Makers of building, farm and handling machines need a hydraulic pump that bolts straight onto the engine's power take-off and feeds cylinders and motors. They need an external gear pump: fixed flow per turn, one direction of rotation, with no valve of its own. The machine's relief valve limits the pressure. The pump runs for whole shifts in dirt and weather, often hung from its flange in a crowded engine bay. A farm workshop must be able to renew its seals with hand tools. Some machines later get a second pump section behind the first, driven from the rear end of the same shaft.

It is a middle-priced product: buyers compare prices, but a pump that loses flow early comes back. Yearly volume is 20,000.

The maker is a hydraulics firm with general machining, gear cutting, grinding, heat treatment, presswork, welding and assembly. It buys castings, forgings, sections, sintered parts, mouldings and catalogue parts from outside.

| Need | Target or limit |
|---|---|
| Flow at 1,500 rpm and 170 bar | at least 34 l/min |
| Pressure | 170 bar continuous, 210 bar peaks |
| Speed | 600 to 2,200 rpm, clockwise seen from the shaft end |
| Drive torque at 170 bar | 90 Nm at most |
| Oil | mineral, -20 to 70 °C |
| Inlet pressure | 0.8 to 1.3 bar absolute |
| Mounting | SAE J744 B, two bolts: pilot 101.6 x 9.7 mm, holes 14.3 mm at 146 mm |
| Shaft | SAE B spline, 13 teeth, 16/32 pitch, ending 41.2 mm from the mounting face |
| Rear drive | internal spline, 12 teeth, 24/48 pitch |
| Hose ends, on opposite sides | SAE J1926-1: suction 1-1/16-12, pressure 7/8-14 |
| Length behind mounting face | 145 mm at most |
| Reach below shaft axis | 80 mm at most |
| Width behind the flange, without hose ends | 100 mm at most |
| Mass | 6 kg at most |

# The design

**What the numbers ask for**

34 l/min at 1,500 rpm is 22.7 cm³ a turn before leakage. The torque sets the other end: 90 Nm with 88% mechanical efficiency leaves 79 Nm for the oil, or 29 cm³ at 170 bar. I aim at 26 cm³.

All loads below are for 170 bar continuous and 210 bar peaks.

**Gears that fit between the spline and the floor**

The spline is 21.8 mm outside and has to pass through the front bearing at assembly, so the journals are 22 mm nominal. The tooth roots must lie well outside them, or nothing seals the gear's end face.

I choose 34 mm centres, 40 mm chambers and gears 40 mm wide. Gears scaled down by 15% would need 55 mm of width, and their 23.4 mm root circle would leave almost no land round a 22 mm journal. Gears scaled up by 20% would bring the flange 82 mm below the shaft axis, over the 80 mm limit. The chosen size reaches 34 + 20 + 13.5 of wall + 4 of flange rim = 71.5 mm.

The teeth are 11 of module 3. Displacement is 2π x 40 x (19.97² - 17² - 8.86²/12) = 26.0 cm³, where 8.86 is the base pitch. That is 38.9 l/min at 1,500 rpm, with a contact ratio of 1.27. Fourteen teeth of ordinary depth on the same centres run more smoothly but give 21.2 cm³, or 31.8 l/min.

Gear and shaft are one piece of 20MnCr5, case-hardened and ground. A separate gear would have 2.75 mm between a 22 mm bore and its root circle, too little for a key.

**Closing the ends of the gears**

Leakage across the end faces grows with the cube of the gap. At a 0.015 mm film I estimate 1.0 to 1.6 l/min for all four faces, still to be tested. Fixed end plates with 0.03 mm a side would leak eight times as much and bring the flow down to 26 to 31 l/min.

So the gears run between two floating blocks of gravity die-cast A356, milled and tinned, which outlet oil presses against them. Body 84, gears 40 and two blocks of 21.9 leave 0.2 mm of float. With the length bands I set, it stays between 0.11 and 0.29 mm. Cooling to -20 °C takes about 0.02 mm of that, so the stack doesn't jam.

A 3-shaped rubber seal behind each block limits the pressed area. Its tongue reaches between the journals and keeps the force central. I estimate that the blocks are pressed on 1.1 to 1.3 times as hard as the oil lifts them; this needs testing.

The seal has to run close round the journals, at 12.8 mm radius. In the block, with its 25 mm bush seat, that leaves a 0.3 mm wall. In the flange, round a 22.4 mm shaft hole, it leaves 1.6 mm. The grooves therefore go into flange and cover. The price is a handed flange: the other rotation needs another one.

**Carrying 22 kN on each gear**

With about four-fifths of full pressure acting across a gear, the side load is 0.8 x 17 MPa x 40 x 40 = 22 kN. Each of its two bushes takes 11 kN on 22 x 20 mm, or 25 MPa. At 210 bar it is 31 MPa. Gear pumps commonly run on bought steel-backed bushes with a PTFE lining, flooded with oil; whether the oil film carries this load at 600 rpm has still to be worked out. Channels in both faces of each block join the bush ends to the inlet. They also keep the shaft seal at inlet pressure.

The tips have 0.03 mm radial clearance. Play in bush and block adds up to 0.045 mm, so under load the tips reach the wall on the inlet side and wipe their own track during running in.

**Three housing pieces**

A cast-iron body of the same shape, about 370 cm³, would add about 1.7 kg and bring the pump to 6.7 kg. Aluminium 6061-T6 keeps it near 5 kg. At 20,000 a year I can have a hollow section extruded, so the body is sawn to length and then machined. Open at both ends, it lets the chambers be bored straight through.

Pressure over the 74 mm chamber height pulls on two 13.5 mm walls: 17 x 74 / 27 = 47 MPa. Where the dowel holes cut them, at 210 bar, it is 91 MPa. Bending adds to both, and must be calculated before release.

The flange is sand-cast iron GJL-300. It holds the bolt threads and the thin rim inside the seal groove. The cover is A356, gravity die-cast because 15 to 17 mm is thick for pressure casting, and heat-treated to T6.

**Keeping the joints shut**

Each end joint has an O-ring in the body. The area within the groove's outer edge is 3,550 mm². Less the two 25.6 mm circles round the journals, which are at inlet pressure, 2,520 mm² remain. That gives 43 kN at 170 bar and 53 kN at 210. Four M10 bolts at 45 Nm clamp with about 4 x 22.5 = 90 kN. Tightening scatter and cold, which shrinks the aluminium more than the bolts, lower that; I have yet to work out what is left at -20 °C.

The bolts are 115 mm long, a special order. A 110 mm bolt would have 8.3 mm in the iron, and a 120 mm one would run past the 15.7 mm of tapped depth. At 115 mm, 13.3 mm enters, 12.3 of it full thread.

Two dowels at each end keep pilot and shaft in line. Between 20 and 70 °C the aluminium body outgrows the iron by about 0.06 mm over their 91 mm spacing, more than the 0.02 mm of play, so one dowel slides in a slot.

**Bought parts**

Bushes, O-rings, dowels, washers, circlip and shaft seal come from catalogues; the bolts are standard but for their length. The shaft seal is a 22 x 35 x 7 pressure type for 5 bar, held in by the circlip. The pressure seals are moulded nitrile, and their nylon backup strips are injection-moulded.

**Order of assembly**

1. Press the shaft seal into the flange and fit the circlip.
2. Grease pressure seals and backup strips into flange and cover.
3. Press the bushes into the blocks and the dowels into the body; lay in the O-rings.
4. Slide the front block into the body and set the body on the flange.
5. Pass the drive gear through, with a thin sleeve guarding the seal lip. Add the idler and the rear block.
6. Fit cover, washers and bolts; tighten crosswise to 45 Nm.

**Check against the brief**

- Flow: to be tested. 38.9 l/min less face and tip leakage, against 34.
- Pressure: to be tested by pressure cycling. The body's plain tension is worked out for 170 and 210 bar; its bending, and the fatigue of body and gears, are not yet.
- Speed and direction: built for clockwise. Bush life at 600 rpm and full pressure is to be tested.
- Torque: to be tested. About 80 Nm expected at 170 bar.
- Oil temperature: the float holds; cold sealing is to be tested.
- Inlet pressure: to be tested. Oil enters the body's 25 mm bore at 1.9 m/s at 2,200 rpm.
- Mounting and hose ends: met, to the standards' sizes: pilot 101.58 x 9.7 mm, 14.3 mm holes at 146 mm, threads 1-1/16-12 and 7/8-14.
- Shaft spline: position met, 41.2 mm from the mounting face; the flanks are to be gauged and need a true 16/32 hob.
- Rear drive: position met, flanks to be gauged, with a 12-tooth socket in the rear journal and 3.7 mm of wall; the second section takes the cover's place.
- Length: met, 128.1 mm over the bolt heads.
- Below the shaft axis: met, 71.5 mm.
- Width: met, 88 mm at the flange's pad and 86 mm at the body.
- Mass: met, about 5 kg.
- Seal renewal: met. Four bolts open the pump, and the shaft seal comes out from the front behind its circlip.
- Whole shifts in dirt and weather, hung from the flange: not shown. The bare iron flange and blackened washers need a coat against rust; wear and vibration are to be tested.
- Price: not costed.

Weak spots still open: thread engagement is 1.2 diameters, because the 20 mm flange leaves only 2 mm of floor under the lower holes. A common drill's 2.6 mm point would break through, so they need a flat-bottomed one. The sealing land between tooth root and block bore is 2.25 mm wide. A356 is not a bearing alloy, so wear of the blocks' gear faces has to be tested; if they wear, the blocks must change to one. The lengths of body, blocks and gears, the groove depth and the seal height must all be gauged, because together they set float and squeeze.

design.py (build123d, millimetres) builds the pieces and their assembly, and ends with product, the parts list, where each made piece names the folder of its shop programs. Its other words: bodies: what moves as one, the first standing still; joins: how the copies of a body hold; joints: a tree, each at 0 in the pose drawn; flexible: thin and springy; couples: gears, screws, belts and cables; order: each copy with the way it comes from, and how far; show: about six seconds of the product at work; stands: false if it is held, hung or bolted down; mounted: what a wall, door or bench holds; part_of: the larger machine; yearly: how many are made in a year; spec: the ratings, loads, sizes and flows of such a product; tolerances: datums, sizes and fits that matter, by piece.

FILE: design.py
"""External gear pump: 26 cm3 a turn, 170 bar, clockwise, SAE B flange and spline.

In each piece z runs along the shafts, y from idler to drive gear, and x from inlet to outlet.
"""
import math

from build123d import *


# Gears
TEETH, MODULE, PRESSURE_ANGLE, SHIFT = 11, 3, 20, 0.18
CENTRES, GEAR_W, THINNING, ROOT_FILLET = 34, 40, 0.08, 1.2
CHAMBER_D, BUSH_D = 40, 22
TIP_D = CHAMBER_D - 0.06  # in running in, the tips wipe their own track on the inlet side
JOURNAL_D, JOURNAL_L = BUSH_D - 0.05, 21.5
ROOT_D = 27.5  # shallow, for a wide sealing land round the journals
UNDERCUT_D, UNDERCUT_W, UNDERCUT_R, END_CHAMFER = 21.3, 2.5, 0.5, 0.8  # run-out for the grinding wheel
CENTRE_HOLE_D = 5  # 60 degrees, for turning and grinding
AXES = [(0, CENTRES / 2), (0, -CENTRES / 2)]

# Splines to ANSI B92.1, flat root, side fit; SAE J744 B, 16/32 pitch, on the shaft
SPLINE_MODULE, SPLINE_ANGLE = 25.4 / 16, 30
SPLINE_TEETH, SPLINE_D, SPLINE_ROOT_D, SPLINE_THINNING = 13, 21.8, 18.4, 0.05
SHAFT_OUT, SPLINE_CHAMFER = 41.2, 1
SPLINE_L = 33.3
NECK_D, NECK_L, LEAD_IN_L = 18.2, 9, 5  # hob run-out, and a cone that opens the seal's lip
# Female spline, 24/48 pitch: in a tandem pump it drives the section that takes the cover's place
SOCKET_MODULE, SOCKET_TEETH, SOCKET_D, SOCKET_CORE_D = 25.4 / 24, 12, 14.1, 11.7
SOCKET_L, SOCKET_CORE_L, SOCKET_FILLET, DRILL_POINT = 12, 16, 0.2, 118
CHIP_GROOVE_D, CHIP_GROOVE_W, SOCKET_CENTRE_D = 14.5, 3, 16.5  # run-out for the broach, and a 60 degree seat outside its teeth

# Body
BODY_L, BODY_W, BODY_H = 84, 86, 101
CROWN_R, LOBE_R, CROWN_BLEND = 45, 11.5, 15
FLAT_H, LEDGE_ANGLE, LEDGE_BLEND = 57, 25, 3
WAIST_W = 32
RING_CORD, RING_R, RING_GROOVE_W, RING_GROOVE_DEPTH = 1.78, 23.25, 2.5, 1.35  # AS568-038
# Ports to SAE J1926-1: inlet 1-1/16-12 UN, outlet 7/8-14 UNF
INLET = dict(side=-1, thread=26.99, pitch=25.4 / 12, depth=20, core=25, spot=41, recess=29.2, recess_l=3.3)
OUTLET = dict(side=1, thread=22.23, pitch=25.4 / 14, depth=17, core=20.5, spot=34, recess=23.9, recess_l=2.5)
SPOT_DEPTH, RECESS_ANGLE = 0.5, 15
TAP_LEAD = 2  # pitches beyond the depth of full thread

# Bolts ISO 4014, tightened to 45 Nm on spring washers DIN 127 B; dowels ISO 8734
BOLT_X, BOLT_Y = 29, 28.5
BOLTS = [(x, y) for y in (BOLT_Y, -BOLT_Y) for x in (-BOLT_X, BOLT_X)]
BOLT_D, BOLT_PITCH, HEAD_AF, HEAD_H = 10, 1.5, 16, 6.4
HEAD_TOP_D, HEAD_DENT_D, HEAD_DENT_DEPTH = 15, 10.5, 0.3
BOLT_L, BOLT_THREAD_L, BOLT_POINT, BOLT_HOLE_D, TAP_DEPTH, TAP_CORE_DEPTH = 115, 26, 1, 11, 15.7, 18
WASHER_D, WASHER_BORE, WASHER_T = 18.1, 10.2, 2.2
DOWEL_Y = 45.5
DOWELS = [(0, DOWEL_Y), (0, -DOWEL_Y)]
DOWEL_D, DOWEL_M6, DOWEL_L, DOWEL_OUT, DOWEL_PRESS_D, DOWEL_SLIP_D = 5, 0.008, 16, 6, 4.99, 5.03
DOWEL_SLOT_L = 6  # one dowel of each pair slides in a slot as the body warms
DOWEL_PRESS_DEPTH, DOWEL_SLIP_DEPTH = DOWEL_L - DOWEL_OUT + 2, DOWEL_OUT + 2

# Flange to SAE J744 B, two bolts
PILOT_D, PILOT_H, PILOT_CHAMFER = 101.6 - 0.02, 9.7, 1.5
EAR_HOLE_D, EAR_PITCH = 14.3, 146
EAR_HOLES = [(-EAR_PITCH / 2, 0), (EAR_PITCH / 2, 0)]
FLANGE_T, PLATE_T, PLATE_L, PLATE_R, PLATE_ANGLE, EAR_CORNER = 20, 14, 174, 60, 29, 6
SAND_DRAFT, PAD_DRAFT, PAD_OVER, PAD_FILLET = 1.5, 5, 1, 3
CHIN = 4  # the plate's rim under the pad
HUB_D, RIM_D, HOLLOW_DEPTH, HOLLOW_SLOPE, HOLLOW_FILLET = 50, 86, 6, 15, 3  # cast hollow in the pilot
SHAFT_HOLE_D = 22.4
SEAL_D, SEAL_W, SEAL_FLOOR, SEAL_LEAD = 35, 7, -13, 1.4  # seat to DIN 3760
CLIP_BORE_D, CLIP_T, CLIP_GROOVE_D, CLIP_GROOVE_W = 36, 1.5, 38, 1.6  # DIN 472; the seal passes its bore freely
CLIP_B, CLIP_LUG, CLIP_HOLE, CLIP_GAP = 3.5, 5.4, 2.5, 6.8
CLIP_Z = SEAL_FLOOR + SEAL_W + SEAL_LEAD / 2
SEAL_SEAT = [(CLIP_BORE_D / 2 + SEAL_LEAD / 3, PILOT_H), (CLIP_BORE_D / 2, PILOT_H - SEAL_LEAD), (CLIP_BORE_D / 2, CLIP_Z),
             (SEAL_D / 2, CLIP_Z - SEAL_LEAD), (SEAL_D / 2, SEAL_FLOOR)]

# Cover
COVER_W, COVER_T, COVER_ROUND, SIDE_H, SIDE_ROUND = 85, 15, 3, 59, 2.5
COVER_PARTING, DIE_DRAFT = 8, 2
SEAT_D, SEAT_H = 19, 15.5  # a little higher, so that the bolts end short of the tap's lead in the flange
BOSS_H, BOSS_L, BOSS_R, BOSS_SLOPE, BOSS_ROUND, BOSS_SHOULDER, SCALLOP_R = 17, 76, 34, 50, 3, 8, 12.5
NOTCH_Y, NOTCH_W, NOTCH_IN, NOTCH_H, NOTCH_R, SLIT_H = 17.5, 11, 6, 3.5, 3, 1

# Bearing blocks and their seals
BLOCK_D, BLOCK_L, BLOCK_WAIST_R = CHAMBER_D - 0.04, 21.9, 6
BUSH_OD, BUSH_L, LIP_D, LIP_T = 25, 20, 23, 1.3  # ISO 3547, sold oversize for a seat of 25 H7
RELIEF_LAND, RELIEF_W, RELIEF_DEPTH, RELIEF_R = 8, 8, 1.5, 2.5  # vents the trapped oil
DRAIN_W, DRAIN_DEPTH, DRAIN_Y = 4, 2.5, 2.5  # from both ends of each bush to the inlet
DRAINS = [(axis, (-WAIST_W / 2, math.copysign(DRAIN_Y, axis[1]))) for axis in AXES]
# Bevels lead the blocks into the body and outlet oil round the teeth; on the inlet side the edges stay square, and seal.
BLOCK_BEVEL, MOUTH_BEVEL, BEVEL_FROM, BEVEL_TO = 0.8, 0.5, -45, 135
# The 3-shaped grooves lie in flange and cover, so that they can run close round the bushes. Outlet oil outside them presses
# a block on 1.1 to 1.3 times as hard as the oil in the teeth lifts it; the tongue between the bushes keeps that surplus central.
TRACK_R, TRACK_W, TRACK_DEPTH, TONGUE_X = 12.8, 3, 1.7, 6
LEG_X, LEG_Y = CHAMBER_D / 2, 1.5  # from a gear's axis; the legs end on the body's face, inside its O-ring
FEED_X, FEED_Y = 10, 5.5  # where outlet oil from the waist enters the groove
FEED = [(FEED_X, FEED_Y), ((WAIST_W - TRACK_W) / 2, 0), (FEED_X, -FEED_Y)]
RUBBER_W, RUBBER_H, RUBBER_STEP, BACKUP_W, BACKUP_H = 2, 2.25, 0.8, 1.1, 0.9
FACE_GAP = 0.015  # oil film between gears and blocks
BACKUP_Z = TRACK_DEPTH + (BODY_L - GEAR_W) / 2 - FACE_GAP - BLOCK_L - BACKUP_H  # against the block

MIDDLE = FLANGE_T + BODY_L / 2  # gears and ports, behind the mounting face
SHAFT_END = MIDDLE + SHAFT_OUT
JOURNAL_END = GEAR_W / 2 + JOURNAL_L
SPLINE_START = SHAFT_END - SPLINE_L
LAND_END = SPLINE_START - NECK_L - LEAD_IN_L
PORT_HEIGHT = BODY_H / 2 + CHIN
ON_BASE = (Align.CENTER, Align.CENTER, Align.MIN)


def tan(degrees):
    return math.tan(math.radians(degrees))


def polar(r, angle):
    return r * math.cos(angle), r * math.sin(angle)


def turned(points):
    """A solid of revolution about z, from (radius, z) corners."""
    with BuildPart() as solid:
        with BuildSketch(Plane.XZ):
            with BuildLine():
                Polyline(points, close=True)
            make_face()
        revolve(axis=Axis.Z)
    return solid.part


def drafted(outline, start, end, angle):
    """The outline at z = start, narrowing on its way to z = end."""
    with BuildPart() as prism:
        extrude(Pos(0, 0, start) * outline, end - start, dir=(0, 0, 1))
        draft(prism.faces().sort_by(Axis.Z)[1:-1], Plane.XY.offset(start), math.copysign(angle, end - start))
    return prism.part


def parted(outline, low, parting, high, angle):
    """A prism with draft both ways from its parting."""
    return drafted(outline, parting, low, angle) + drafted(outline, parting, high, angle)


def involute_outline(teeth, module, angle, extra, tip_d, root_d):
    """Involute teeth, the first on +x, thicker than half the pitch by extra."""
    pitch_r, root_r = teeth * module / 2, root_d / 2
    base_r = pitch_r * math.cos(math.radians(angle))
    base_half = math.pi / (2 * teeth) + extra / (2 * pitch_r) + tan(angle) - math.radians(angle)
    first, last = (math.sqrt(max((r / base_r) ** 2 - 1, 0)) for r in (root_r, tip_d / 2))
    rolls = [first + (last - first) * k / 6 for k in range(7)]
    flank = [(base_r * math.hypot(1, t), base_half - t + math.atan(t)) for t in rolls]
    foot, top, step = flank[0][1], flank[-1][1], 2 * math.pi / teeth
    with BuildSketch() as outline:
        with BuildLine():
            for at in (k * step for k in range(teeth)):
                for side in (-1, 1):
                    Spline([polar(r, at + side * half) for r, half in flank])
                    if root_r < base_r:
                        Line(polar(root_r, at + side * foot), polar(base_r, at + side * foot))
                ThreePointArc([polar(tip_d / 2, at + a) for a in (-top, 0, top)])
                ThreePointArc([polar(root_r, at + a) for a in (foot, step / 2, step - foot)])
        make_face()
    return outline.sketch


def crowned_outline():
    """Two crowns and four bolt lobes: common to body, cover and flange."""
    with BuildSketch() as outline:
        SlotOverall(BODY_H, 2 * CROWN_R, rotation=90)
        Rectangle(2 * (BOLT_X + LOBE_R), BODY_H, mode=Mode.INTERSECT)
        with GridLocations(2 * BOLT_X, 0, 2, 1):
            SlotCenterToCenter(2 * BOLT_Y, 2 * LOBE_R, rotation=90)
        fillet([v for v in outline.vertices() if BOLT_Y + 1 < abs(v.Y) < BODY_H / 2 - 1], CROWN_BLEND)
    return outline.sketch


def body_outline(stock=0):
    x, y = BODY_W / 2 + stock, FLAT_H / 2 - stock * tan(LEDGE_ANGLE)
    ridge = y + x * tan(LEDGE_ANGLE)
    with BuildSketch() as outline:
        add(crowned_outline())
        Polygon((x, -y), (x, y), (0, ridge), (-x, y), (-x, -y), (0, -ridge), align=None)  # port flats
        fillet([v for v in outline.vertices() if FLAT_H / 2 + 1 < abs(v.Y) < FLAT_H / 2 + LEDGE_BLEND], LEDGE_BLEND)
    return outline.sketch


def chamber_outline(stock=0):
    with BuildSketch() as outline:
        with Locations(AXES):
            Circle(CHAMBER_D / 2 - stock)
        Rectangle(WAIST_W, CENTRES)
    return outline.sketch


def port_room(port):
    """Spot face, seal recess, thread and core hole, below z = 0."""
    spot, recess, thread, core = (port[key] / 2 for key in ("spot", "recess", "thread", "core"))
    throat, throat_z = recess - port["recess_l"] * tan(RECESS_ANGLE), -SPOT_DEPTH - port["recess_l"]
    end_z = -SPOT_DEPTH - port["depth"] - TAP_LEAD * port["pitch"]
    return turned([(0, 0), (spot, 0), (spot, -SPOT_DEPTH), (recess, -SPOT_DEPTH), (throat, throat_z),
                   (thread, throat_z - throat + thread), (thread, end_z), (core, end_z), (core, -BODY_W / 2), (0, -BODY_W / 2)])


def rim_bevels(size):
    """A vee on both sides of z = 0, along the outlet side of each chamber."""
    with BuildPart() as bevels:
        with BuildSketch(Pos(AXES[0]) * Rot(0, 0, BEVEL_FROM) * Plane.XZ.location), Locations((CHAMBER_D / 2, 0)):
            RegularPolygon(size, 4)
        revolve(axis=Axis(AXES[0], (0, 0, 1)), revolution_arc=BEVEL_TO - BEVEL_FROM)
        mirror(about=Plane.XZ)
    return bevels.part


def make_body():
    with BuildPart() as body:
        with BuildSketch():
            add(body_outline())
            add(chamber_outline(), mode=Mode.SUBTRACT)
            with Locations(BOLTS):
                Circle(BOLT_HOLE_D / 2, mode=Mode.SUBTRACT)
        extrude(amount=BODY_L / 2, both=True)
        for end in (Plane.XY.offset(BODY_L / 2), Plane.XY.reverse().offset(BODY_L / 2)):
            with BuildSketch(end):  # O-ring groove
                SlotCenterToCenter(CENTRES, 2 * RING_R + RING_GROOVE_W, rotation=90)
                SlotCenterToCenter(CENTRES, 2 * RING_R - RING_GROOVE_W, rotation=90, mode=Mode.SUBTRACT)
            extrude(amount=-RING_GROOVE_DEPTH, mode=Mode.SUBTRACT)
            with Locations(end), Locations(DOWELS):
                Hole(DOWEL_PRESS_D / 2, DOWEL_PRESS_DEPTH)
            add(end.location * rim_bevels(MOUTH_BEVEL), mode=Mode.SUBTRACT)
        for port in (INLET, OUTLET):
            add(Pos(port["side"] * BODY_W / 2, 0) * Rot(0, port["side"] * 90, 0) * port_room(port), mode=Mode.SUBTRACT)
    return body.part


def track_line(out, leg_x):
    """The 3, so far out from its low-pressure edge: the tongue, a lobe round each bush, and two legs."""
    r, leg_y = TRACK_R + out, LEG_Y + out
    start = -90 - math.degrees(math.atan(2 * TONGUE_X / CENTRES))
    with BuildLine(mode=Mode.PRIVATE) as line:
        CenterArc((-TONGUE_X, 0), math.hypot(TONGUE_X, CENTRES / 2) - r, 180, start)
        lobe = CenterArc(AXES[0], r, start, 180 - start - math.degrees(math.asin(leg_y / r)))
        Line(lobe @ 1, (-leg_x, CENTRES / 2 + leg_y))
        mirror(about=Plane.XZ)
    return line.wire()


def track_outline():
    return Face(track_line(TRACK_W / 2, LEG_X).offset_2d(TRACK_W / 2))


def three_shape(width):
    """A band along the groove's low-pressure wall."""
    edge = track_line(width, BODY_W / 2)
    with BuildSketch() as band:
        with BuildLine():
            add(edge)
            Line(edge @ 0, edge @ 1)
        make_face()
        add(track_outline(), mode=Mode.INTERSECT)
    return band.sketch


def joint_rooms():
    """Cut into the joint faces of flange and cover, above z = 0."""
    with BuildPart() as rooms:
        with BuildSketch():  # seal groove, fed with outlet oil
            add(track_outline())
            for feed in (FEED[:2], FEED[1:]):
                SlotArc(Edge.make_line(*feed), TRACK_W)
        extrude(amount=TRACK_DEPTH)
        with BuildSketch():
            with Locations(DOWELS[0]):
                Circle(DOWEL_SLIP_D / 2)
            with Locations(DOWELS[1]):
                SlotOverall(DOWEL_SLOT_L, DOWEL_SLIP_D, rotation=90)
        extrude(amount=DOWEL_SLIP_DEPTH)
    return rooms.part


def grown(outline, amount):
    """An outline of the body, made larger and seen from the drive shaft."""
    with BuildSketch() as larger:
        add(Pos(AXES[1]) * outline)
        offset(amount=amount)
    return larger.sketch


def plate_outline():
    apex = PLATE_R / math.cos(math.radians(PLATE_ANGLE))
    tip = apex / tan(PLATE_ANGLE)
    with BuildSketch() as outline:
        Polygon((tip, 0), (0, apex), (-tip, 0), (0, -apex), align=None)
        fillet([v for v in outline.vertices() if abs(v.X) < 1], PLATE_R)
        Circle(PLATE_L / 2, mode=Mode.INTERSECT)
        fillet([v for v in outline.vertices() if abs(v.X) > PLATE_R and abs(v.Y) > 1], EAR_CORNER)
        add(grown(crowned_outline(), CHIN))
        fillet([v for v in outline.vertices() if abs(abs(v.X) - BOLT_X - LOBE_R - CHIN) < 0.01 and v.Y > 0.1 - BOLT_Y - CENTRES / 2], CHIN / 2)
    return outline.sketch


def flange_casting(stock=0):
    """The flange without its holes, parted at the plate's back; z = 0 is the mounting face."""
    with BuildPart() as casting:
        with BuildSketch(Plane.XY.offset(-PLATE_T)):
            Circle(PLATE_L)
        extrude(amount=PLATE_T + stock)
        add(drafted(grown(body_outline(), PAD_OVER), -PLATE_T, -FLANGE_T - stock, PAD_DRAFT))
        fillet([e for e in casting.edges().filter_by_position(Axis.Z, -PLATE_T - 0.1, -PLATE_T + 0.1) if e.length < PLATE_L], PAD_FILLET)
        add(parted(plate_outline(), -2 * PLATE_T, -PLATE_T, PLATE_T, SAND_DRAFT), mode=Mode.INTERSECT)
        with BuildSketch():
            Circle(PILOT_D / 2 + stock)
        extrude(amount=PILOT_H + stock, taper=SAND_DRAFT if stock else 0)
        floor, top = PILOT_H - HOLLOW_DEPTH, PILOT_H + stock
        below, above = HOLLOW_DEPTH * tan(HOLLOW_SLOPE), stock * tan(HOLLOW_SLOPE)
        add(turned([(HUB_D / 2 - above, top), (HUB_D / 2 + below, floor), (RIM_D / 2 - below, floor), (RIM_D / 2 + above, top)]), mode=Mode.SUBTRACT)
        fillet(casting.edges().filter_by_position(Axis.Z, floor - 0.1, floor + 0.1), HOLLOW_FILLET)
    return casting.part


def make_flange():
    joint = Pos(0, -CENTRES / 2, -FLANGE_T)
    with BuildPart() as flange:
        add(flange_casting())
        chamfer(flange.edges().group_by(Axis.Z)[-1].sort_by(SortBy.LENGTH)[-1], PILOT_CHAMFER)
        Hole(SHAFT_HOLE_D / 2)
        add(turned([(0, PILOT_H), *SEAL_SEAT, (0, SEAL_FLOOR)]), mode=Mode.SUBTRACT)
        with Locations((0, 0, CLIP_Z)):
            Cylinder(CLIP_GROOVE_D / 2, CLIP_GROOVE_W, align=ON_BASE, mode=Mode.SUBTRACT)
        with Locations(EAR_HOLES):
            Hole(EAR_HOLE_D / 2)
        with Locations(joint * Rot(180, 0, 0)), Locations(BOLTS):
            CounterBoreHole((BOLT_D - BOLT_PITCH) / 2, BOLT_D / 2, TAP_DEPTH, TAP_CORE_DEPTH)
        add(joint * joint_rooms(), mode=Mode.SUBTRACT)
    return flange.part


def cover_centre(stock):
    """The raised centre, scalloped round the bolts and rounded down into the two flat sides."""
    with BuildSketch() as plan:
        SlotOverall(BOSS_L, 2 * BOSS_R, rotation=90)
        Rectangle(COVER_W + 2 * SCALLOP_R, 2 * BOLT_Y)
        with GridLocations(2 * BOLT_X + COVER_W, 2 * BOLT_Y, 2, 2):
            SlotCenterToCenter(COVER_W, 2 * SCALLOP_R, mode=Mode.SUBTRACT)
        fillet([v for v in plan.vertices() if abs(v.Y) > BOLT_Y + 0.1 and abs(v.X) > 1], 2 * BOSS_ROUND)
    with BuildSketch() as sides:
        RectangleRounded(COVER_W, SIDE_H, SIDE_ROUND)
        SlotOverall(BODY_H - 4 * COVER_ROUND, 2 * BOSS_R, rotation=90)
    with BuildPart() as centre:
        Cylinder(BODY_H, 2 * COVER_T)
        add(drafted(plan.sketch, COVER_T, BOSS_H, BOSS_SLOPE))
        fillet([e for e in centre.edges().filter_by(Plane.XY) if abs(e.center().Y) > 1], BOSS_ROUND)
        add(parted(sides.sketch, -stock, COVER_PARTING, 2 * COVER_T, DIE_DRAFT), mode=Mode.INTERSECT)
        with BuildSketch(Plane.XZ):
            RectangleRounded(COVER_W + 0.1, 2 * BOSS_H + 0.1, BOSS_SHOULDER)
        extrude(amount=BODY_H / 2, both=True, mode=Mode.INTERSECT)
    return centre.part


def cover_notches(stock):
    """Two prising notches in one edge of the joint face, and the slit between them."""
    more = stock * tan(DIE_DRAFT)
    with BuildSketch() as notch:
        RectangleRounded(2 * (NOTCH_IN + more), NOTCH_W + 2 * more, NOTCH_R + more)
    with BuildSketch() as slit:
        Rectangle(NOTCH_IN + 2 * more, 2 * NOTCH_Y)
    with BuildPart() as notches:
        add(Pos(0, NOTCH_Y) * drafted(notch.sketch, -stock, NOTCH_H, DIE_DRAFT))
        fillet(notches.edges().group_by(Axis.Z)[-1], NOTCH_R / 2)
        mirror(about=Plane.XZ)
        add(drafted(slit.sketch, -stock, SLIT_H, DIE_DRAFT))
    return notches.part


def cover_casting(stock=0):
    """The cover without its holes; z = 0 is the joint face."""
    notches = cover_notches(stock)
    with BuildPart() as casting:
        add(parted(crowned_outline(), -stock, COVER_PARTING, COVER_T, DIE_DRAFT))
        fillet(casting.edges().group_by(Axis.Z)[-1], COVER_ROUND)
        add(cover_centre(stock))
        with BuildSketch(Plane.XY.offset(COVER_PARTING)), Locations(BOLTS):  # bolt seats
            Circle(SEAT_D / 2)
        extrude(amount=SEAT_H + stock - COVER_PARTING, taper=DIE_DRAFT)
        with GridLocations(COVER_W, 0, 2, 1):  # the same on the outlet side
            add(notches, mode=Mode.SUBTRACT)
    return casting.part


def make_cover():
    with BuildPart() as cover:
        add(cover_casting())
        with Locations(BOLTS):
            Hole(BOLT_HOLE_D / 2)
        add(joint_rooms(), mode=Mode.SUBTRACT)
    return cover.part


def journal_profile(stock=0):
    """(radius, z) of a short journal, from the gear's face to its end."""
    r = JOURNAL_D / 2
    return [(r + stock, GEAR_W / 2 + stock), (r + stock, JOURNAL_END - END_CHAMFER - stock), (r - END_CHAMFER, JOURNAL_END)]


def shaft_profile(stock=0):
    """The same for the drive end: journal and seal land, lead-in, neck, spline."""
    r, neck, spline = JOURNAL_D / 2, NECK_D / 2, SPLINE_D / 2
    return [(r + stock, GEAR_W / 2 + stock), (r + stock, LAND_END - stock * LEAD_IN_L / (r - neck)), (neck, LAND_END + LEAD_IN_L),
            (neck, SPLINE_START - (spline - neck) / tan(30)), (spline, SPLINE_START),
            (spline, SHAFT_END - SPLINE_CHAMFER), (spline - SPLINE_CHAMFER, SHAFT_END)]


def stub(profile, centre_d):
    """One end of a gear, with its grinding undercut and centre hole."""
    (r, face), end = profile[0], profile[-1][1]
    foot = UNDERCUT_D / 2
    undercut = [(foot + 1, face), (foot, face), (foot, face + UNDERCUT_W / 2), (r, face + UNDERCUT_W)]
    with BuildPart() as shaft:
        add(turned([(0, 0), (foot + 1, 0), *undercut, *profile[1:], (centre_d / 2, end), (0, end - centre_d / 2 / tan(30))]))
        fillet(shaft.edges().filter_by(GeomType.CIRCLE).group_by(Axis.Z)[1].sort_by(SortBy.RADIUS)[0], UNDERCUT_R)
    return shaft.part


def gear_with(front, rear_centre_d):
    with BuildPart() as gear:
        with BuildSketch() as teeth:
            add(involute_outline(TEETH, MODULE, PRESSURE_ANGLE, 2 * SHIFT * MODULE * tan(PRESSURE_ANGLE) - THINNING, TIP_D, ROOT_D))
            fillet([v for v in teeth.vertices() if math.hypot(v.X, v.Y) < ROOT_D / 2 + 0.1], ROOT_FILLET)
        extrude(amount=GEAR_W / 2, both=True)
        add(stub(front, CENTRE_HOLE_D))
        add(stub(journal_profile(), rear_centre_d), rotation=(180, 0, 0))
    return gear.part


def make_idler_gear():
    return gear_with(journal_profile(), CENTRE_HOLE_D)


def socket_outline():
    with BuildSketch() as socket:
        add(involute_outline(SOCKET_TEETH, SOCKET_MODULE, SPLINE_ANGLE, SPLINE_THINNING, SOCKET_D, SOCKET_CORE_D - 0.2))
        fillet([v for v in socket.vertices() if math.hypot(v.X, v.Y) > SOCKET_D / 2 - 0.1], SOCKET_FILLET)
    return socket.sketch


def make_drive_gear():
    spline = involute_outline(SPLINE_TEETH, SPLINE_MODULE, SPLINE_ANGLE, -SPLINE_THINNING, SPLINE_D + 0.2, SPLINE_ROOT_D)
    with BuildPart() as gear:
        add(gear_with(shaft_profile(), SOCKET_CENTRE_D))
        with BuildSketch(Plane.XY.offset(SHAFT_END)):  # gaps of the spline
            Circle(SPLINE_D)
            add(spline, rotation=180, mode=Mode.SUBTRACT)
        extrude(amount=-SPLINE_L - NECK_L, mode=Mode.SUBTRACT)
        core, floor = SOCKET_CORE_D / 2, SOCKET_CORE_L - JOURNAL_END
        add(turned([(0, -JOURNAL_END), (core, -JOURNAL_END), (core, floor), (0, floor + core / tan(DRILL_POINT / 2))]), mode=Mode.SUBTRACT)
        with BuildSketch(Plane.XY.offset(-JOURNAL_END)):
            add(socket_outline())
        extrude(amount=SOCKET_L, mode=Mode.SUBTRACT)
        with Locations((0, 0, SOCKET_L - JOURNAL_END)):
            Cylinder(CHIP_GROOVE_D / 2, CHIP_GROOVE_W, align=ON_BASE, mode=Mode.SUBTRACT)
    return gear.part


def block_outline():
    with BuildSketch() as outline:
        with Locations(AXES):
            Circle(BLOCK_D / 2)
        fillet([v for v in outline.vertices() if abs(v.Y) < 1], BLOCK_WAIST_R)
    return outline.sketch


def make_bearing_block():
    back = Plane.XY.offset(BLOCK_L)
    with BuildPart() as block:
        extrude(block_outline(), BLOCK_L)
        with Locations(back), Locations(AXES):
            CounterBoreHole(LIP_D / 2, BUSH_OD / 2, BLOCK_L - LIP_T)
        for face, depth in ((back, -DRAIN_DEPTH), (Plane.XY, RELIEF_DEPTH)):
            with BuildSketch(face):
                for drain in DRAINS:
                    SlotArc(Edge.make_line(*drain), DRAIN_W)
            extrude(amount=depth, mode=Mode.SUBTRACT)
        with BuildSketch(), GridLocations(RELIEF_LAND + WAIST_W / 2, 0, 2, 1):  # reliefs
            RectangleRounded(WAIST_W / 2, RELIEF_W, RELIEF_R)
        extrude(amount=RELIEF_DEPTH, mode=Mode.SUBTRACT)
        add(rim_bevels(BLOCK_BEVEL), mode=Mode.SUBTRACT)
    return block.part


def backup_outline():
    return three_shape(BACKUP_W) & block_outline()


def make_pressure_seal():
    with BuildPart() as seal:
        with BuildSketch():
            add(three_shape(RUBBER_W))
        extrude(amount=RUBBER_H)
        with BuildSketch(Plane.XY.offset(RUBBER_STEP)):  # the step for the backup strip leaves a narrow bead
            add(backup_outline())
        extrude(amount=RUBBER_H, mode=Mode.SUBTRACT)
    return seal.part


def make_backup_strip():
    with BuildPart() as strip:
        with BuildSketch():
            add(backup_outline())
        extrude(amount=BACKUP_H)
    return strip.part


def make_body_seal():
    with BuildPart() as ring:  # laid into its oval groove, with the cord unsqueezed
        with BuildSketch(mode=Mode.PRIVATE) as oval:
            SlotCenterToCenter(CENTRES, 2 * RING_R, rotation=90)
        with BuildSketch(Plane.XZ), Locations((RING_R, 0)):
            Circle(RING_CORD / 2)
        sweep(path=oval.wire())
    return ring.part


def make_bush():
    with BuildPart() as bush:
        Cylinder(BUSH_OD / 2, BUSH_L, align=ON_BASE)
        Hole(BUSH_D / 2)
        chamfer(bush.edges().filter_by(GeomType.CIRCLE), 0.3)
        with Locations((BUSH_OD / 2, 0)):  # its joint, on the unloaded outlet side, closes when it is pressed in
            Box(BUSH_OD, 0.3, BUSH_L, align=ON_BASE, mode=Mode.SUBTRACT)
    return bush.part


def make_shaft_seal():
    """In parts of its height and width. The rim presses in its seat; the short lip, on a thick heel, bears pressure; the open side, +z, faces the oil."""
    section = [(0.93, 0), (1.02, 0.1), (1.02, 0.9), (0.93, 1), (0.72, 1), (0.72, 0.36), (0.42, 0.36),
               (0.42, 0.68), (0.22, 0.72), (-0.03, 0.52), (0.08, 0.3), (0.08, 0)]
    return turned([((BUSH_D + a * (SEAL_D - BUSH_D)) / 2, b * SEAL_W) for a, b in section])


def make_circlip():
    r = CLIP_GROOVE_D / 2
    eye_x = CLIP_GAP / 2 + CLIP_HOLE
    eyes = [(side * eye_x, -math.sqrt((r - CLIP_LUG + CLIP_HOLE) ** 2 - eye_x ** 2)) for side in (-1, 1)]
    with BuildPart() as clip:
        with BuildSketch():
            Circle(r)
            with Locations((0, -0.2 * CLIP_B)):
                Circle(r - 0.8 * CLIP_B, mode=Mode.SUBTRACT)
            Rectangle(CLIP_GAP, 2 * r, align=(Align.CENTER, Align.MAX), mode=Mode.SUBTRACT)
            with Locations(eyes):  # lugs for the pliers
                Circle(0.95 * CLIP_HOLE)
                Circle(CLIP_HOLE / 2, mode=Mode.SUBTRACT)
        extrude(amount=CLIP_T)
    return clip.part


def make_dowel():
    with BuildPart() as dowel:
        Cylinder((DOWEL_D + DOWEL_M6) / 2, DOWEL_L, align=ON_BASE)
        chamfer(dowel.edges().filter_by(GeomType.CIRCLE), 0.4)
    return dowel.part


def make_bolt():
    r, top, dent = HEAD_AF / 2, HEAD_TOP_D / 2, HEAD_DENT_D / 2
    with BuildPart() as bolt:
        with BuildSketch():
            RegularPolygon(r, 6, major_radius=False)
        extrude(amount=HEAD_H)
        add(turned([(0, 0), (r, 0), (r + 2, 0.6), (r + 2, HEAD_H - (r + 2 - top) * tan(30)), (top, HEAD_H), (dent, HEAD_H),
                    (dent - HEAD_DENT_DEPTH, HEAD_H - HEAD_DENT_DEPTH), (0, HEAD_H - HEAD_DENT_DEPTH)]), mode=Mode.INTERSECT)
        with BuildSketch():
            Circle(BOLT_D / 2)
        extrude(amount=-BOLT_L)
        chamfer(bolt.edges().sort_by(Axis.Z)[0], BOLT_POINT)
    return bolt.part


def make_washer():
    with BuildPart() as washer:  # pressed flat by its bolt, and without its split
        Cylinder(WASHER_D / 2, WASHER_T, align=ON_BASE)
        Hole(WASHER_BORE / 2)
    return washer.part


if __name__ == "__main__":
    centre = Plane((-MIDDLE, 0, PORT_HEIGHT), x_dir=(0, 1, 0), z_dir=(1, 0, 0)).location
    front, rear = ends = [centre, centre * Rot(180, 0, 0)]
    blocks = [end * Pos(0, 0, GEAR_W / 2 + FACE_GAP) for end in ends]
    tracks = [end * Pos(0, 0, BODY_L / 2 + TRACK_DEPTH) * Rot(180, 0, 0) for end in ends]
    mount, back = front * Pos(0, CENTRES / 2, MIDDLE), rear * Pos(0, 0, BODY_L / 2)
    block, bush, seal, strip = make_bearing_block(), make_bush(), make_pressure_seal(), make_backup_strip()
    ring, dowel, washer, bolt = make_body_seal(), make_dowel(), make_washer(), make_bolt()
    assembly = Compound(children=[
        centre * make_body(),  # Body-1
        mount * make_flange(),  # Flange-1
        back * make_cover(),  # Cover-1
        centre * Pos(AXES[0]) * Rot(0, 0, -90) * make_drive_gear(),  # Drive gear-1
        centre * Pos(AXES[1]) * Rot(0, 0, -90) * make_idler_gear(),  # Idler gear-1
        *[at * block for at in blocks],  # Bearing block
        *[at * Pos(x, y, LIP_T) * bush for at in blocks for x, y in AXES],  # Bush
        *[at * seal for at in tracks],  # Pressure seal
        *[at * Pos(0, 0, BACKUP_Z) * strip for at in tracks],  # Backup strip
        *[end * Pos(0, 0, (BODY_L - RING_GROOVE_DEPTH) / 2) * ring for end in ends],  # Body seal
        *[end * Pos(x, y, BODY_L / 2 + DOWEL_OUT - DOWEL_L) * dowel for end in ends for x, y in DOWELS],  # Dowel
        mount * Pos(0, 0, SEAL_FLOOR + SEAL_W) * Rot(180, 0, 0) * make_shaft_seal(),  # Shaft seal-1
        mount * Pos(0, 0, CLIP_Z) * make_circlip(),  # Circlip-1
        *[back * Pos(x, y, SEAT_H) * washer for x, y in BOLTS],  # Washer
        *[back * Pos(x, y, SEAT_H + WASHER_T) * bolt for x, y in BOLTS],  # Bolt
    ])


def copies(name, *numbers):
    return [f"{name}-{n}" for n in numbers]


def block_group(name, n, way):
    return {"group": name, "steps": [
        {"put": copies("Bearing block", n)},
        {"put": copies("Bush", 2 * n - 1, 2 * n), "from": way, "travel": 30}]}


def seal_steps(n, way):
    """Grease keeps both in their groove until the joint is shut."""
    return [{"put": copies(name, n), "from": way, "travel": 15} for name in ("Pressure seal", "Backup strip")]


FRONT, REAR = [1, 0, 0], [-1, 0, 0]
RATED_BAR, RATED_NM = 170, 80
product = {
    "name": "External gear pump",
    "yearly": 20000,
    "pieces": {
        "Body": {"folder": "body", "material": "aluminium 6061-T6", "finish": "aluminium"},
        "Flange": {"folder": "flange", "material": "cast iron GJL-300", "finish": "#a3aaa4 shot-blasted metal"},
        "Cover": {"folder": "cover", "material": "aluminium A356", "finish": "#a6a9ae shot-blasted aluminium"},  # heat-treated to T6
        "Drive gear": {"folder": "drive_gear", "material": "case-hardening steel 20MnCr5", "finish": "blackened steel"},
        "Idler gear": {"folder": "idler_gear", "material": "case-hardening steel 20MnCr5", "finish": "ground steel"},
        "Bearing block": {"folder": "bearing_block", "material": "aluminium A356", "finish": "tin-plated aluminium"},
        "Pressure seal": {"folder": "pressure_seal", "material": "rubber NBR", "finish": "black rubber"},
        "Backup strip": {"folder": "backup_strip", "material": "PA6", "finish": "blue plastic"},
        "Bush": {"bought": "wrapped composite bush 22 x 25 x 20, ISO 3547", "material": "mild steel strip with sintered bronze and PTFE lining", "finish": "tin-plated steel", "grams": 16.6},
        "Body seal": {"bought": "O-ring 66.4 x 1.78, NBR 90, AS568-038", "material": "rubber NBR", "finish": "black rubber", "grams": 0.7},
        "Dowel": {"bought": "hardened dowel pin 5 m6 x 16, steel, ISO 8734", "material": "hardened steel, 60 HRC", "finish": "ground steel", "grams": 2.5},
        "Shaft seal": {"bought": "rotary shaft seal 22 x 35 x 7, pressure type with short supported lip, 5 bar, nbr", "material": "rubber NBR", "finish": "black rubber", "grams": 9},  # with steel case and garter spring
        "Circlip": {"bought": "bore circlip DIN 472 36 x 1.5, groove 38 x 1.6", "material": "spring steel", "finish": "blackened spring steel", "grams": 3.3, "flexible": True},
        "Washer": {"bought": "spring lock washer DIN 127 B M10, 10.2 x 18.1 x 2.2", "material": "spring steel", "finish": "blackened steel", "grams": 2.6},
        "Bolt": {"bought": "hexagon bolt ISO 4014 M10x115, class 10.9", "material": "bolt steel 23MnB4", "finish": "zinc steel", "grams": 80,
                 "threads": [{"male": True, "d": BOLT_D, "pitch": BOLT_PITCH, "from": [0, 0, BOLT_THREAD_L - BOLT_L], "to": [0, 0, -BOLT_L]}]},  # ordered between the standard's lengths of 110 and 120
    },
    # The faces that set the float of the blocks and the squeeze of their seals
    "tolerances": {piece: {"features": [{"at": at, "place": band}]} for piece, at, band in (
        ("Body", [BOLT_X, 0, -BODY_L / 2], 0.04),
        ("Bearing block", [0, CENTRES, BLOCK_L], 0.02),
        ("Drive gear", [ROOT_D / 2, 0, GEAR_W / 2], 0.005),
        ("Idler gear", [ROOT_D / 2, 0, -GEAR_W / 2], 0.005),
        ("Flange", [TRACK_R + TRACK_W / 2, 0, TRACK_DEPTH - FLANGE_T], 0.03),
        ("Cover", [TRACK_R + TRACK_W / 2, CENTRES / 2, TRACK_DEPTH], 0.03),
        ("Pressure seal", [TRACK_R + TRACK_W / 2, CENTRES / 2, RUBBER_H], 0.15))},
    # Blocks and gears also float 0.2 along the shafts, pressed together by the seals and the oil
    "bodies": {"housing": ["Flange-1"], "drive gear": ["Drive gear-1"], "idler gear": ["Idler gear-1"]},
    "joins": [
        *[[f"Bush-{n}", f"Bearing block-{(n + 1) // 2}", "press"] for n in (1, 2, 3, 4)],
        *[[pin, "Body-1", "press"] for pin in copies("Dowel", 1, 2, 3, 4)],
        ["Shaft seal-1", "Flange-1", "press"],
        ["Circlip-1", "Flange-1", "snap"],
    ],
    "joints": [  # driven one way only: clockwise, seen from the spline
        {"name": "drive", "type": "hinge", "on": "housing", "moves": "drive gear", "at": [-MIDDLE, 0, PORT_HEIGHT + CENTRES / 2], "axis": REAR},
        {"name": "idler", "type": "hinge", "on": "housing", "moves": "idler gear", "at": [-MIDDLE, 0, PORT_HEIGHT - CENTRES / 2], "axis": REAR},
    ],
    "couples": [{"follows": "idler", "drive": "drive", "ratio": -1, "between": ["Idler gear-1", "Drive gear-1"]}],
    "order": [
        {"put": ["Flange-1"]},
        {"put": ["Shaft seal-1"], "from": FRONT, "travel": 35},
        {"put": ["Circlip-1"], "from": FRONT, "travel": 30},
        *seal_steps(1, REAR),
        block_group("front block", 1, FRONT),
        {"group": "body", "steps": [
            {"put": ["Body-1"]},
            {"put": ["Dowel-1", "Dowel-2", "Body seal-1"], "from": FRONT, "travel": 20},
            {"put": ["Dowel-3", "Dowel-4", "Body seal-2"], "from": REAR, "travel": 20},
            {"put": ["@front block"], "from": FRONT, "travel": 40}]},
        {"put": ["@body"], "from": REAR, "travel": 30},
        {"put": ["Drive gear-1"], "from": REAR, "travel": 160},  # a thin sleeve in the seal guards its lip from the spline
        {"put": ["Idler gear-1"], "from": REAR, "travel": 100},
        block_group("rear block", 2, REAR),
        {"put": ["@rear block"], "from": REAR, "travel": 40},
        {"group": "cover", "steps": [{"put": ["Cover-1"]}, *seal_steps(2, FRONT)]},
        {"put": ["@cover"], "from": REAR, "travel": 30},
        {"put": copies("Washer", 1, 2, 3, 4), "from": REAR, "travel": 20},
        {"put": copies("Bolt", 1, 2, 3, 4), "from": REAR, "travel": 125},
    ],
    "show": [{"move": {"drive": 1080}, "seconds": 6, "steady": True}],
    "stands": False,
    "mounted": ["Flange-1"],
    "part_of": "hydraulic system of a mobile machine",
    "spec": {
        "size": [168.7, PLATE_L, None],
        "grams": 5000,
        "mates": [["Flange-1", "SAE B pump"], ["Drive gear-1", "ANSI B92.1 spline, 13 teeth"], ["Body-1", "1-1/16-12"], ["Body-1", "7/8-14"]],
        "work": [{"drive": "drive", "by": "motor", "out": "idler", "travel": 360, "newtons": 35000, "rated": 1000 * RATED_NM}],
        "loads": [{"joint": "drive", "newton_metres": RATED_NM}, {"in": "Body-1", "bar": RATED_BAR}],
        "flows": [  # one flow in two parts: the teeth seal them from each other, and their gaps carry the oil across
            {"of": "mineral oil", "bar": 0.5, "in": [-MIDDLE, 2 - BODY_W / 2, PORT_HEIGHT], "out": [-MIDDLE, -WAIST_W / 2, PORT_HEIGHT], "bore": 20},
            {"of": "mineral oil", "bar": RATED_BAR, "in": [-MIDDLE, WAIST_W / 2, PORT_HEIGHT], "out": [-MIDDLE, BODY_W / 2 - 2, PORT_HEIGHT], "bore": 16}],
    },
}
